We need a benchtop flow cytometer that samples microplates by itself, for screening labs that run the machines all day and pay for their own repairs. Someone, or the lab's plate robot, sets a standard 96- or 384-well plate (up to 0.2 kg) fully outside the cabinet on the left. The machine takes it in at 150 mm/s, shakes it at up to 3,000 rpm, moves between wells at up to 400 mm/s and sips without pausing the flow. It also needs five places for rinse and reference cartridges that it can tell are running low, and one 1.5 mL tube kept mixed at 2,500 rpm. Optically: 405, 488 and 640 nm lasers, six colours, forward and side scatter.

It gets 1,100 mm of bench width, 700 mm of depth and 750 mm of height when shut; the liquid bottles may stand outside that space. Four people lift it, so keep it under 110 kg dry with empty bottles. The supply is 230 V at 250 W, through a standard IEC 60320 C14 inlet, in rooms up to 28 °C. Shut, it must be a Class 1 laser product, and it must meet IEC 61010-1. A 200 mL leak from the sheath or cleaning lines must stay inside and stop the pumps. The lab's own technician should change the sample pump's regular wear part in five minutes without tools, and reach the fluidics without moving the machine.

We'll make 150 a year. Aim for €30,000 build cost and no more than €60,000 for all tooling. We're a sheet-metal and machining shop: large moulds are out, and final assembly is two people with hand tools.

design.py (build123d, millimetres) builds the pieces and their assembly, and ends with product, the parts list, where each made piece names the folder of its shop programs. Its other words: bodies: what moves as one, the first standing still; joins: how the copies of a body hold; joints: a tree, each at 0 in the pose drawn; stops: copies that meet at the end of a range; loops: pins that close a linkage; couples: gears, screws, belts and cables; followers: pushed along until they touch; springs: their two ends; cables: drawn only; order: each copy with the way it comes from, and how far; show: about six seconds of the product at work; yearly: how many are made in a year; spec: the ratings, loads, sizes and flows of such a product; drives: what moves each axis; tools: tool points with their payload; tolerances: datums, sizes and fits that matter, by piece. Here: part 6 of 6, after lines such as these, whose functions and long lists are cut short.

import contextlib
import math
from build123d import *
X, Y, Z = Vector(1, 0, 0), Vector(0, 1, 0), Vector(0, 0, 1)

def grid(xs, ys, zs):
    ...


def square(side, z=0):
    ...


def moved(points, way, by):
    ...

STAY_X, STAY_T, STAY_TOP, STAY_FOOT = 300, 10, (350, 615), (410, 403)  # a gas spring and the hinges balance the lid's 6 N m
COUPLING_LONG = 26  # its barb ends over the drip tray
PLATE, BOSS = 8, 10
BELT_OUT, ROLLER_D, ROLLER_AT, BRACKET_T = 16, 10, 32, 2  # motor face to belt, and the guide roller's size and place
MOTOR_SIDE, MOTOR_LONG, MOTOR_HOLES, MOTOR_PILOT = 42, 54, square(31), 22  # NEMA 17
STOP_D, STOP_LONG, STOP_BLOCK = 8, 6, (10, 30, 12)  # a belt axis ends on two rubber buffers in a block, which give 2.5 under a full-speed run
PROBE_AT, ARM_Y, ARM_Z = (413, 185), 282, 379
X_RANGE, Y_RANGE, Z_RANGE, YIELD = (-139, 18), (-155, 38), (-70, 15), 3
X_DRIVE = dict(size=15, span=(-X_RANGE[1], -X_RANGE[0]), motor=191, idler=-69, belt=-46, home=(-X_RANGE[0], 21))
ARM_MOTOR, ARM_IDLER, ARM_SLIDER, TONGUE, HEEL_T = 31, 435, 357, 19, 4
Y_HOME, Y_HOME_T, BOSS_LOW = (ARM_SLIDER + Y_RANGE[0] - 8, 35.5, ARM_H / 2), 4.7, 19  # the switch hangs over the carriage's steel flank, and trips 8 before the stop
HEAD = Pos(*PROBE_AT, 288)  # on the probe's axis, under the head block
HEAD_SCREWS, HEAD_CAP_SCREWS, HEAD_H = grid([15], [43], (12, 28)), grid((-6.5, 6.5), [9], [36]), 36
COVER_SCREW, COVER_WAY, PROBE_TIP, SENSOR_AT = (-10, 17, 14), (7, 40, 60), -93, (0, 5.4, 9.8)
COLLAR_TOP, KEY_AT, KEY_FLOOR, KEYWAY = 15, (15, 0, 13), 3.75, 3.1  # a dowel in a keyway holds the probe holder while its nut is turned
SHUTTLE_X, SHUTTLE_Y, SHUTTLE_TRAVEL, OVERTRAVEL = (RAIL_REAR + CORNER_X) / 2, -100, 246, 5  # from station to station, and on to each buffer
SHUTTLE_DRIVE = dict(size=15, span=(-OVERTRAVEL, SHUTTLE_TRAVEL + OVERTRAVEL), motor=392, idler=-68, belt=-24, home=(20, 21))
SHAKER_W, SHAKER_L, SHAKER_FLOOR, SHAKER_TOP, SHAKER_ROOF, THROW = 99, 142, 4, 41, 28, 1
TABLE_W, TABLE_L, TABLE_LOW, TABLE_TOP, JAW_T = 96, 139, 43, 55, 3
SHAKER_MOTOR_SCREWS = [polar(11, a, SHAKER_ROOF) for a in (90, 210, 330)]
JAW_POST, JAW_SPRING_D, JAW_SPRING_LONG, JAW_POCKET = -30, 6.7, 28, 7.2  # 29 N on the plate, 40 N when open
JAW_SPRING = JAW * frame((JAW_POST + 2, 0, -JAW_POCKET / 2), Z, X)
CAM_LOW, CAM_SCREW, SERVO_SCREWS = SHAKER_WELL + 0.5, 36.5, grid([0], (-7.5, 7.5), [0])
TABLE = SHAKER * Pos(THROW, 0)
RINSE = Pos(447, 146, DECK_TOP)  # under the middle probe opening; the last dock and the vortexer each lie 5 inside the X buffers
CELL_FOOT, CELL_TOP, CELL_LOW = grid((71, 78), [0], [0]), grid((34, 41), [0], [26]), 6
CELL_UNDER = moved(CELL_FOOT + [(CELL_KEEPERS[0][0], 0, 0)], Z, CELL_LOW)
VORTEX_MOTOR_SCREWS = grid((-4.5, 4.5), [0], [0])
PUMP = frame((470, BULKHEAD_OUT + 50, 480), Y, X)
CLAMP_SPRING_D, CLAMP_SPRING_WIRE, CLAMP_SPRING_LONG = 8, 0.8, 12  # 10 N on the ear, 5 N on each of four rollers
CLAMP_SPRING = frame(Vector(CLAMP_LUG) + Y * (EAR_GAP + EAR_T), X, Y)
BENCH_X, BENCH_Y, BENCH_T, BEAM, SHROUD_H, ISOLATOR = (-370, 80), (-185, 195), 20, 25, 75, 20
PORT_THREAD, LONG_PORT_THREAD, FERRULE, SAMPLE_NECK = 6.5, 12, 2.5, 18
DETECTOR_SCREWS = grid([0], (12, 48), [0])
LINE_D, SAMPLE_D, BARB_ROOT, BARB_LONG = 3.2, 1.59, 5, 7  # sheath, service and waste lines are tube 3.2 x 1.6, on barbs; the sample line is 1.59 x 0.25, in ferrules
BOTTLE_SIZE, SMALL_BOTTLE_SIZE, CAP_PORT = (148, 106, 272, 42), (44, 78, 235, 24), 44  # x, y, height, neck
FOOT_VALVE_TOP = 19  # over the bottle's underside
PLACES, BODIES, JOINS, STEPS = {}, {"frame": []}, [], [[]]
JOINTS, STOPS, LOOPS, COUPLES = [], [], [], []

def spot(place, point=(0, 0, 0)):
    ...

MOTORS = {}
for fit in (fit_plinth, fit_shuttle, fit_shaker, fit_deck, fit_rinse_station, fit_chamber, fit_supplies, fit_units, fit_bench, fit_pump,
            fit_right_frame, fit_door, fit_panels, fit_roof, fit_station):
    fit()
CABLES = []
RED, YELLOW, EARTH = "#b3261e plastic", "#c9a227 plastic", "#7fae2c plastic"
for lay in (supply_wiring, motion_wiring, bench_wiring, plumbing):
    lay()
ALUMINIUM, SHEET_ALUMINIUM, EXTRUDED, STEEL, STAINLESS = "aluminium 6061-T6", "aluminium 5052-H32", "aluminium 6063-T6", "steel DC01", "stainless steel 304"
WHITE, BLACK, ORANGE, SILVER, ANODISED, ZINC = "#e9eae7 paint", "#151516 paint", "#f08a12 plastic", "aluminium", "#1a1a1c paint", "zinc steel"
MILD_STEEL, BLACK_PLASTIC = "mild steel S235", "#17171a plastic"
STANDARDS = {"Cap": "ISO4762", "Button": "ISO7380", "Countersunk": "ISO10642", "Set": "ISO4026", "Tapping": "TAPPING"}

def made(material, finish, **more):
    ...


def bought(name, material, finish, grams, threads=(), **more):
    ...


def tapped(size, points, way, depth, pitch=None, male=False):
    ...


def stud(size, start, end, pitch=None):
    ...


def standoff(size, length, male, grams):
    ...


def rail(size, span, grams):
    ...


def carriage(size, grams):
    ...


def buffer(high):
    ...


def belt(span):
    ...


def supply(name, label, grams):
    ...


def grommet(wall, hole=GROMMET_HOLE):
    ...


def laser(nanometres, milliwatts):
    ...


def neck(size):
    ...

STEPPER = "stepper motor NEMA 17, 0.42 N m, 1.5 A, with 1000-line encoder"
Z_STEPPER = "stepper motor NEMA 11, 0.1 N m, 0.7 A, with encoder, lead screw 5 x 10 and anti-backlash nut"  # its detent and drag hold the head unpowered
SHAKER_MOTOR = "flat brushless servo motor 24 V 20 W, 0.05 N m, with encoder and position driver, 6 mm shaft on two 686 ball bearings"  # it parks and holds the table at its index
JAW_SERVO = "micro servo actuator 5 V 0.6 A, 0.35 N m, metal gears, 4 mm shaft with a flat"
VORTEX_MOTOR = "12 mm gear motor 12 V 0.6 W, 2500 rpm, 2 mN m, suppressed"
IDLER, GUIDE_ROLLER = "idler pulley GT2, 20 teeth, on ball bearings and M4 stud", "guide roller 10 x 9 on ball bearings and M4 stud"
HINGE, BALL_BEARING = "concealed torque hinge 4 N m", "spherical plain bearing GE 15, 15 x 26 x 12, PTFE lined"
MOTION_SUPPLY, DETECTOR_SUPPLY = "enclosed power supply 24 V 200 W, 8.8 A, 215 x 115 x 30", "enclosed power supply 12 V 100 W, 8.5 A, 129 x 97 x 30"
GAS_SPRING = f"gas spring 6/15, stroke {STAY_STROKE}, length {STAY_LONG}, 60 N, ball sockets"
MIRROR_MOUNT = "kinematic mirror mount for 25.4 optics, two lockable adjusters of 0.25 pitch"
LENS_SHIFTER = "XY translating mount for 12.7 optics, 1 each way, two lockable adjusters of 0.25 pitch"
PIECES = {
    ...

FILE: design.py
    "Shaker floor": made(ALUMINIUM, ANODISED),
    "Shaker housing": made(ALUMINIUM, ANODISED),
    "Shaker table": made(ALUMINIUM, ANODISED),
    "Table top": made("PET", "#e6ecf0 plastic"),
    "Eccentric": made("stainless steel 303", "steel"),
    "Counterweight": made(STAINLESS, "steel"),
    "Idler eccentric": made("stainless steel 303", "steel"),
    "Jaw cam": made("brass C360", "brass"),
    "Gripper jaw": made(STAINLESS, "steel"),
    "Gripper pin": made("stainless steel 303", "steel"),
    "Jaw spring": made(STAINLESS, "steel"),
    "Release lever": made(STAINLESS, "steel"),
    "Rinse base": made(ALUMINIUM, ANODISED),
    "Rinse housing": made("ABS", BLACK_PLASTIC),
    "Dock": made("ABS", BLACK_PLASTIC),
    "Dock floor": made("ABS", BLACK_PLASTIC),
    "Dock spring": made("stainless spring steel 301", "steel", flexible=True),
    "Cell pad": made(ALUMINIUM, SILVER),
    "Vortex plate": made(ALUMINIUM, SILVER),
    "Vortex platform": made(ALUMINIUM, ANODISED),
    "Vortex eccentric": made("brass C360", "brass"),
    "Tube carrier": made("acetal (POM)", BLACK_PLASTIC),
    "Pump bracket": made(STEEL, ZINC),
    "Pump housing": made(ALUMINIUM, SILVER),
    "Pump rotor": made("stainless steel 303", "steel"),
    "Rotor cap": made("stainless steel 303", "steel"),
    "Pump roller": made("acetal (POM)", "#ececea plastic"),
    "Tube clamp": made("acetal (POM)", BLACK_PLASTIC),
    "Clamp spring": made(STAINLESS, "steel"),
    "Pump pan": made(ALUMINIUM, SILVER),
    "Bench plate": made(ALUMINIUM, ANODISED),
    "Bench post": made(MILD_STEEL, ZINC),
    "Shroud": made(SHEET_ALUMINIUM, ANODISED),
    "Shroud wall": made(STEEL, BLACK),
    "Shroud seal": made("foam", "black rubber"),
    "Laser sink": made(EXTRUDED, ANODISED),
    "Optic mount": made(ALUMINIUM, ANODISED),
    "Scatter block": made(ALUMINIUM, ANODISED),
    "Blocker bar": made(STEEL, "blackened steel"),
    "Cell base": made("stainless steel 316", "steel"),
    "Cell cap": made("stainless steel 316", "steel"),
    "Detector block": made(ALUMINIUM, ANODISED),
    "Block lid": made(ALUMINIUM, ANODISED),
    "Lid pad": made("foam", "black rubber"),
    "Port seal": made("foam", "black rubber"),
    "Filter holder": made("ABS", BLACK_PLASTIC),
    "Manifold": made("acrylic", "clear"),
    "Drip tray": made(ALUMINIUM, SILVER),
    "Motion board": made("FR4", "green plastic"),
    "Valve board": made("FR4", "green plastic"),
    "Rinse board": made("FR4", "green plastic"),
    "Levelling foot": bought("levelling foot 34, M8 stud, rubber pad", "mild steel S235", "blackened steel", 45, stud(8, 0, 11)),
    "Power button": bought("lit push button 16 mm, 24 V 2 A", ALUMINIUM, ANODISED, 14, stud(16, -12, 0, 1)),
    "Stop button": bought("latching emergency-stop button 16 mm, red head 30, two positive-opening contacts, 24 V 1 A", "PA6", RED, 20, stud(16, -12, 0, 1)),
    "Fluid coupling": bought("self-closing panel coupling M12, barb for 1.6 bore", "acetal (POM)", "#ececea plastic", 8, stud(12, 0, COUPLING_LONG - BARB_ROOT, 1)),
    "Station socket": bought("panel socket M16 for the station's harness", "PA6", BLACK_PLASTIC, 10, stud(16, -10, 0, 1)),
    "Data port": bought("USB B panel socket M22", "PA6", BLACK_PLASTIC, 15, stud(22, -10, 0, 1)),
    "Panel nut M12": bought("thin panel nut M12x1, hexagon 14, 2 thick", "brass C360", "steel", 1, tapped(12, [(0, 0, 0)], Z, 2, 1)),
    "Panel nut M16": bought("thin panel nut M16x1, hexagon 19, 2.5 thick", "brass C360", "steel", 2, tapped(16, [(0, 0, 0)], Z, 2.5, 1)),
    "Panel nut M22": bought("thin panel nut M22x1, hexagon 25, 3 thick", "brass C360", "steel", 4, tapped(22, [(0, 0, 0)], Z, 3, 1)),
    "Earth terminal": bought("crimp ring terminal M4, 1.5 mm2", "copper", "steel", 1),
    "Toothed washer": bought("toothed lock washer DIN 6797 A 4.3", "spring steel", ZINC, 0.2),
    "Small washer": bought("toothed lock washer for M3, 6 x 3.2", "spring steel", ZINC, 0.1),
    "Weld boss": bought("tapped weld boss M4, 8 x 10", SHEET_ALUMINIUM, WHITE, 1, tapped(4, [(0, 0, BOSS)], -Z, BOSS - 1)),
    "Panel magnet": bought("pot magnet 16 x 10, 60 N", MILD_STEEL, ZINC, 14),
    "Clinch nut": {"bought": "CLINCH M4"},
    "Insert": {"bought": "INSERT M2x3"},
    "Grommet 1.5": grommet(1.5),
    "Grommet 3": grommet(3),
    "Grommet 5": grommet(5),
    "Small grommet": grommet(SHAKER_FLOOR, 6),
    "Cable clip": bought("adhesive cable clip 16 x 16, for 9 x 6", "PA6", BLACK_PLASTIC, 1),
    "Chain end": bought("end bracket for a 9 mm cable chain, with strain relief", "PA6", BLACK_PLASTIC, 5),
    "Flex adapter": bought("self-adhesive adapter from a 16-way flat cable to leads, 1 A a way, with strain relief", "PBT-GF30", BLACK_PLASTIC, 1.5),
    "Standoff M3x5": standoff(3, 5, 6, 1),
    "Standoff M3x8": standoff(3, 8, 6, 1.5),
    "Standoff M3x20": standoff(3, 20, 6, 4),
    "Standoff M3x35": standoff(3, 35, 6, 7),
    "Standoff M3x45": standoff(3, 45, 6, 9),
    "Standoff M4x8": standoff(4, 8, 6, 2.5),
    "Standoff M4x55": standoff(4, 55, 8, 18),
    "Standoff M4x75": standoff(4, SHROUD_H, 8, 24),
    "X rail": rail(15, X_DRIVE["span"], 215),
    "Shuttle rail": rail(15, SHUTTLE_DRIVE["span"], 315),
    "Y rail": rail(12, Y_RANGE, 150),
    "Z rail": rail(9, Z_RANGE, 42),
    "Carriage 15": carriage(15, 90),
    "Carriage 12": carriage(12, 54),
    "Carriage 9": carriage(9, 16),
    "Rail stop 9": buffer(9),
    "End buffer": buffer(STOP_LONG),
    "Lid buffer": buffer(9),
    "Home switch": bought("inductive home switch, flat, 2.5 mm range, 24 V 10 mA", "PBT-GF30", "#30343a plastic", 5),
    "Flat home switch": bought("inductive home switch, ultra flat, 1.5 mm range, 24 V 10 mA", "PBT-GF30", "#30343a plastic", 3, tapped(3, [(0, 0, 0)], -Z, Y_HOME_T)),
    "Shroud switch": bought("plunger interlock switch, two positive-opening contacts, 12 V 3 A", "PBT-GF30", "#30343a plastic", 30),
    "Contact sensor": bought("inductive sensor 3 x 22, flush, 1 mm range, 24 V 10 mA", STAINLESS, "steel", 1),
    "Lead plug": bought("coaxial plug 4 mm, ribbed, push-in", "PA6", BLACK_PLASTIC, 0.4),
    "Lead bush": bought("insulating bush 7 x 5.5 x 8, ribbed, push-in", "PA6", BLACK_PLASTIC, 0.15),
    "Blanking cap": bought("blanking cap 4 mm, ribbed, push-in", "PA6", BLACK_PLASTIC, 0.2),
    "Lead clip": bought("adhesive cable clip 13 x 16", "PA6", BLACK_PLASTIC, 1),
    "Stepper": bought(STEPPER, "mild steel S235", "blackened steel", 370, tapped(3, MOTOR_HOLES, -Z, 4.5)),
    "Stepper shaft": bought(STEPPER, STAINLESS, "steel", 10),
    "Z stepper": bought(Z_STEPPER, "mild steel S235", "blackened steel", 150, tapped(2.5, square(23), -Z, 2.5)),
    "Z lead screw": bought(Z_STEPPER, STAINLESS, "steel", 40),
    "Z nut": bought(Z_STEPPER, "acetal (POM)", "#ececea plastic", 2, stud(8, -8, 0)),
    "Pulley": bought("timing pulley GT2, 20 teeth, bore 5", ALUMINIUM, SILVER, 5, tapped(3, [(2.5, 0, -8)], X, 5.5)),
    "Idler pulley": bought(IDLER, ALUMINIUM, SILVER, 4),
    "Idler stud": bought(IDLER, STAINLESS, "steel", 5, stud(4, BRACKET_T - BELT_OUT - 4, BRACKET_T - BELT_OUT)),
    "Guide roller": bought(GUIDE_ROLLER, STAINLESS, "steel", 4),
    "Roller stud": bought(GUIDE_ROLLER, STAINLESS, "steel", 5, stud(4, BRACKET_T - BELT_OUT - 4, BRACKET_T - BELT_OUT)),
    "X belt": belt(X_DRIVE["motor"] - X_DRIVE["idler"]),
    "Y belt": belt(ARM_IDLER - ARM_MOTOR),
    "Shuttle belt": belt(SHUTTLE_DRIVE["motor"] - SHUTTLE_DRIVE["idler"]),
    "Probe": bought("sampling probe 1.59 x 0.25, tapered tip, with its tube bonded on", "stainless steel 316", "steel", 2),
    "Probe nut": bought("finger-tight nut M4 with ferrule", "PPSU", "#b9a58a plastic", 1, stud(4, -4.5, 2)),
    "Sample nut": bought("finger-tight nut M6 with ferrule, long neck", "PPSU", "#b9a58a plastic", 1.5, stud(6, -PORT_THREAD, 2)),
    "Port barb": bought("barb adapter M6 x 6.5 for 1.6 bore, with its own sealing ring", "PPSU", "#b9a58a plastic", 0.6, stud(6, -PORT_THREAD, 0)),
    "Long port barb": bought("barb adapter M6 x 12 for 1.6 bore, with its own sealing ring", "PPSU", "#b9a58a plastic", 0.8, stud(6, -LONG_PORT_THREAD, 0)),
    "Sample needle": bought("injection needle 1.0 x 0.2, tapered tip", "stainless steel 316", "steel", 0.05),
    "Pass bush": bought("feed-through grommet for a 20 mm hole, 8 mm panel", "TPE", BLACK_PLASTIC, 4, flexible=True),
    "Light plug": bought("slit black foam plug 18 x 20, which closes round its leads", "foam", "black rubber", 0.5),
    "Shaker motor": bought(SHAKER_MOTOR, "mild steel S235", "steel", 100, tapped(3, moved(SHAKER_MOTOR_SCREWS, Z, -SHAKER_ROOF), -Z, 5.5)),
    "Shaker motor shaft": bought(SHAKER_MOTOR, STAINLESS, "steel", 10),
    "Jaw servo": bought(JAW_SERVO, ALUMINIUM, ANODISED, 16, tapped(3, SERVO_SCREWS, -Z, 5.5)),
    "Jaw servo shaft": bought(JAW_SERVO, STAINLESS, "steel", 2),
    "Shaker lamp": bought("panel LED 3 mm, amber, 24 V 5 mA", "PC", "#e8b020 plastic", 0.3),
    "Idler pin": bought("shoulder screw 4 x 6, M3", STAINLESS, "steel", 1.7, stud(3, -6, 0)),
    "Crank spacer": bought("shim washer 4 x 6 x 1", STAINLESS, "steel", 0.1),
    "Bearing sleeve": bought("rubber bearing sleeve 12.6 x 16 x 5, 70 Shore A", "rubber", "black rubber", 0.4),
    "Jaw post": bought("shoulder screw 4 x 9, M3 x 3", STAINLESS, "steel", 2.2, stud(3, -JAW_T, 0)),
    "Bearing 688 outer ring": {"bought": "BEARING 688"},
    "Bearing 688 inner ring": {"bought": "BEARING 688"},
    "Bearing 624 outer ring": {"bought": "BEARING 624"},
    "Bearing 624 inner ring": {"bought": "BEARING 624"},
    "Dowel 3x8": {"bought": "ISO2338 3x8"},
    "Dowel 3x10": {"bought": "ISO2338 3x10"},
    "Dowel 3x20": {"bought": "ISO2338 3x20"},
    "Dowel 4x12": {"bought": "ISO2338 4x12"},
    "Dowel 4x20": {"bought": "ISO2338 4x20"},
    "Nut M4": {"bought": "ISO4032 M4"},
    "Lock nut M4": {"bought": "ISO10511 M4"},
    "Load cell": bought("beam load cell 300 g, 5 V", ALUMINIUM, SILVER, 22, tapped(3, CELL_TOP, -Z, 7) + tapped(3, CELL_UNDER, Z, 7)),
    "Vortex motor": bought(VORTEX_MOTOR, "mild steel S235", "steel", 9, tapped(1.6, VORTEX_MOTOR_SCREWS, -Z, 2.6)),
    "Vortex motor shaft": bought(VORTEX_MOTOR, STAINLESS, "steel", 1),
    "Ball seat": bought(BALL_BEARING, STAINLESS, "steel", 14),
    "Ball": bought(BALL_BEARING, STAINLESS, "steel", 9),
    "Thumb screw": bought("knurled thumb screw M4 x 20", STAINLESS, "steel", 9, stud(4, -20, 0)),
    "Clamp pivot": bought("shoulder screw 5 x 14, M4", STAINLESS, "steel", 4.5, stud(4, -7, 0)),
    "Clamp screw": bought("shoulder screw 5 x 23, M4, knurled head 12", STAINLESS, "steel", 8.5, stud(4, -7, 0)),
    "Pump tube": bought("soft pump tube 1.52 x 0.5", "TPE", "clear", 0.15, tube=1.52),
    "Tube stop": bought("stop collar 4 x 3 for 1.52 mm pump tube", "PVC", "#f08a12 plastic", 0.04),
    "Tube union": bought("tube union, barb for 0.5 bore to ferrule and nut for 1.59 tube", "PPSU", "#b9a58a plastic", 0.4),
    "Isolator": bought("rubber buffer mount 25 x 20 M6, stud 18 mm and tapped hole", "rubber", "black rubber", 26, stud(6, -18, 0) + tapped(6, [(0, 0, ISOLATOR)], -Z, 6)),
    "Violet laser": laser(405, 50),
    "Blue laser": laser(488, 60),
    "Red laser": laser(640, 100),
    "Lens": bought("cylinder lens 12.7, f 60", "glass", "clear", 1),
    "Spreading lens": bought("cylinder lens 12.7, f -20", "glass", "clear", 1),
    "Focusing lens": bought("achromatic lens 12.7, f 100, 405 to 640 nm", "glass", "clear", 1.5),
    "Objective": bought("gel-coupled collection objective 12.7, NA 1.0, f 4", "glass", ANODISED, 8),  # it images the core 45 times enlarged amid the mirrors, whose windows stop the glare of the channel's walls
    "Objective mount": bought(LENS_SHIFTER, ALUMINIUM, ANODISED, 28),
    "Objective carrier": bought(LENS_SHIFTER, ALUMINIUM, ANODISED, 2.5),
    "Combiner": bought("dichroic beam combiner 25.4 x 3", "glass", "clear", 3.4),
    "Mirror mount": bought(MIRROR_MOUNT, ALUMINIUM, ANODISED, 45),
    "Mirror plate": bought(MIRROR_MOUNT, ALUMINIUM, ANODISED, 27),
    "Dichroic": bought("dichroic mirror 12.5 x 1", "glass", "clear", 0.3),
    "Band-pass filter": bought("band-pass filter 12.5 x 2", "glass", "clear", 0.6),
    "Forward scatter diode": bought("photodiode with amplifier, 12.7 can, 12 V 10 mA", STAINLESS, "steel", 4),
    "Side scatter diode": bought("photodiode module, 12 V 20 mA", ALUMINIUM, ANODISED, 80, tapped(3, DETECTOR_SCREWS, Z, 6)),
    "Photomultiplier": bought("photomultiplier module with its own high-voltage supply, 12 V 30 mA", ALUMINIUM, ANODISED, 120, tapped(3, DETECTOR_SCREWS, Z, 6)),
    "Flow cell": bought("fused silica flow cell 4.25 x 12.7, 0.25 channel with inlet cone", "glass", "clear", 0.5),
    "Cell seal": {"bought": "ORING 1.5x1"},
    "Valve seal": {"bought": "ORING 1.5x1"},
    "Cell spacer": bought("spacer sleeve 5 x 3.2 x 16", STAINLESS, "steel", 1.5),
    "Motion supply": supply("Motion supply", MOTION_SUPPLY, 660),
    "Motion supply cover": bought(MOTION_SUPPLY, "PC", "clear", 2.6),
    "Detector supply": supply("Detector supply", DETECTOR_SUPPLY, 340),
    "Detector supply cover": bought(DETECTOR_SUPPLY, "PC", "clear", 2),
    "Digitiser": bought("eight-channel digitiser module with gate array, filtered detector rails and USB, 12 V 15 W", ALUMINIUM, ANODISED, 750),
    "Sheath pump": bought("diaphragm liquid pump, brushless, 24 V 5 W, four leads with speed input and tachometer, 15 to 150 mL/min, barbs for 1.6 bore", "PP", "#d8d8d2 plastic", 190),
    "Waste pump": bought("diaphragm liquid pump, brushless, 24 V 5 W, 150 mL/min, barbs for 1.6 bore", "PP", "#d8d8d2 plastic", 190),
    "Damper": bought("pulse damper with pressure sensor, 5 V, barbs for 1.6 bore", "PP", "#d8d8d2 plastic", 90),
    "Waste trap": bought("waste trap 40 x 70, an air break vented through a 0.2 micron filter, with foot and three barbs for 1.6 bore", "PP", "#ececea plastic", 50),
    "Leak sensor": bought("optical leak sensor, 5 V 10 mA, open collector, polysulfone body", "PPSU", "#30343a plastic", 6),
    "Sheath filter": bought("capsule filter 0.2 micron, with foot, upstream vent and barbs for 1.6 bore", "PP", "#ececea plastic", 110),
    "Valve": bought("two-way rocker solenoid valve, flange mounted, 24 V 2 W", "PPS-GF40", BLACK_PLASTIC, 40),
    "Fan": bought("axial fan 92 x 92 x 25, 24 V 2 W, 87 m3/h", "PBT-GF30", BLACK_PLASTIC, 95),
    "Mains inlet": bought("IEC 60320 C14 inlet with switch, 4 A fuse and insulating boot, 250 V", "PA6 V0", BLACK_PLASTIC, 35),
    "Status lamp": bought("three-colour LED status lamp, 24 V 30 mA", "PC", "#58c77a plastic", 4),
    "Chamber lamp": bought("LED bar lamp 24 V 3 W", "PC", "#f6f6f2 plastic", 35, tapped(3, grid((-90, 90), [0], [0]), -Z, 7)),
    "Door catch": bought("magnetic catch 20 N with two-contact door switch, 24 V 0.5 A", "PA6", "#ececea plastic", 20, tapped(3, grid((-11, 11), [0], [0]), -Z, 7)),
    "Hinge fixed leaf": bought(HINGE, "zinc", ZINC, 75),
    "Hinge lid leaf": bought(HINGE, "zinc", ZINC, 30),
    "Stay stud": bought(GAS_SPRING, MILD_STEEL, ZINC, 6, stud(6, -STAY_T, 0)),
    "Stay tube": bought(GAS_SPRING, MILD_STEEL, BLACK, 95),
    "Stay rod": bought(GAS_SPRING, "steel C45", "chrome", 48),
    "Station foot": bought("rubber foot 30 x 18, M4 stud", "rubber", "black rubber", 14, stud(4, 0, 7)),
    "Bottle": bought("HDPE bottle 4 L", "HDPE", "#f2f1ea plastic", 190, neck(BOTTLE_SIZE)),
    "Service bottle": bought("HDPE bottle 0.7 L", "HDPE", "#f2f1ea plastic", 70, neck(SMALL_BOTTLE_SIZE)),
    "Bottle cap": bought("bottle cap 42 with coupling, vent filter and level switch", "PP", "#f2f1ea plastic", 25, tapped(BOTTLE_SIZE[3], [(0, 0, 2)], Z, 16, 4)),
    "Service bottle cap": bought("bottle cap 24 with coupling and vent filter", "PP", "#f2f1ea plastic", 12, tapped(SMALL_BOTTLE_SIZE[3], [(0, 0, 2)], Z, 16, 4)),
    "Bottle dip tube": bought(f"polyethylene tube 6 x 4, {BOTTLE_SIZE[2] + 16 - FOOT_VALVE_TOP} long", "LDPE", "#f2f1ea plastic", 4),
    "Service bottle dip tube": bought(f"polyethylene tube 6 x 4, {SMALL_BOTTLE_SIZE[2] + 16 - FOOT_VALVE_TOP} long", "LDPE", "#f2f1ea plastic", 3.6),
    "Foot valve": bought("foot check valve, opens at 50 mbar, barb for 4 bore", "PP", "#f2f1ea plastic", 1),
}
for name in PLACES:
    if name not in PIECES:
        PIECES[name] = {"bought": f"{STANDARDS[name.split()[0]]} {name.split()[-1]}"}
    elif "bought" not in PIECES[name]:
        PIECES[name]["folder"] = name.lower().replace(" ", "_")

BELT_DRIVE = {"rated": 26, "peak": 50, "brake": False}
PLATE_IN, WELL_PITCH, WELL_DIP = TABLE * Pos(0, SHUTTLE_TRAVEL), 9, -41  # 96 wells, ANSI/SLAS 4-2004


def over(place, u=0, v=0):
    """The joints that put the probe over a point."""
    x, y, _ = spot(place, (u, v, 0))
    return {"x": y - PROBE_AT[1], "y": x - PROBE_AT[0]}


product = {
    "name": "Benchtop flow cytometer with Cartesian plate-sampling robot",
    "yearly": 150,
    "pieces": PIECES,
    "bodies": BODIES,
    "joins": JOINS,
    "joints": JOINTS,
    "stops": STOPS,
    "loops": LOOPS,
    "couples": COUPLES,
    "followers": [{"joint": "jaw", "between": ["Jaw post-1", "Release lever-1", "Jaw cam-1"], "toward": -1}],
    "springs": [{"copy": "Probe spring-1", "from": ["probe", spot(HEAD, (0, 0, COLLAR_TOP))], "to": ["z", spot(HEAD, (0, 0, HEAD_H))]},
                {"copy": "Jaw spring-1", "from": ["jaw", spot(TABLE * JAW_SPRING)], "to": ["table", spot(TABLE * JAW_SPRING, (0, 0, JAW_SPRING_LONG))]},
                {"copy": "Clamp spring-1", "from": ["frame", spot(PUMP * CLAMP_SPRING)], "to": ["frame", spot(PUMP * CLAMP_SPRING, (0, 0, CLAMP_SPRING_LONG))]}],
    "drives": [{"joint": "x", "by": MOTORS["x"], "speed": 400, **BELT_DRIVE},
               {"joint": "y", "by": MOTORS["y"], "speed": 400, **BELT_DRIVE},
               {"joint": "z", "by": MOTORS["z"], "rated": 20, "peak": 35, "speed": 250, "brake": False},
               {"joint": "shuttle", "by": MOTORS["shuttle"], "speed": 150, **BELT_DRIVE},
               {"joint": "shaker", "by": MOTORS["shaker"], "rated": 0.05, "peak": 0.1, "speed": 18000, "brake": False},
               {"joint": "jaw cam", "by": MOTORS["jaw cam"], "rated": 0.25, "peak": 0.35, "speed": 360, "brake": False},
               {"joint": "pump", "by": MOTORS["pump"], "rated": 0.3, "peak": 0.42, "speed": 360, "brake": False},
               {"joint": "vortexer", "by": MOTORS["vortexer"], "rated": 0.002, "peak": 0.006, "speed": 15000, "brake": False}],
    "tools": [{"on": "Probe-1", "at": spot(HEAD, (0, 0, PROBE_TIP)), "payload_kg": 0},
              {"on": "Table top-1", "at": spot(TABLE, (0, 0, TABLE_TOP + 1)), "payload_kg": 0.2}],
    "tolerances": {"together": [[plate, other] for plate in ("Left frame", "Bulkhead") for other in ("Base plate", "X beam")]},
    "cables": CABLES,
    "order": STEPS[0],
    "show": [{"move": {"jaw cam": 180}, "seconds": 0.5},
             {"move": {"jaw cam": 0}, "seconds": 0.5},
             {"move": {"shuttle": SHUTTLE_TRAVEL}, "seconds": 1.2},
             {"move": {"shaker": 1440, "vortexer": 1440, **over(PLATE_IN, -3.5 * WELL_PITCH, -5.5 * WELL_PITCH)}, "seconds": 1},
             {"move": {"z": WELL_DIP, "pump": 90}, "seconds": 0.5},
             {"move": {"z": -15, "pump": 180}, "seconds": 0.4},
             {"move": {**over(PLATE_IN, 3.5 * WELL_PITCH, 5.5 * WELL_PITCH), "pump": 270}, "seconds": 0.6},
             {"move": {"z": WELL_DIP, "pump": 360}, "seconds": 0.4},
             {"move": {"z": 0, "pump": 450}, "seconds": 0.4},
             {"move": {**over(RINSE), "pump": 540}, "seconds": 0.5},
             {"move": {"z": -60, "pump": 630}, "seconds": 0.5},
             {"move": {"z": 0, "shuttle": 0, "pump": 720}, "seconds": 1}],
    "spec": {"grams": 97000,  # 93 kg dry, and an estimate of 4 kg for the bottle station
             "volts": 230, "watts": 250},
}
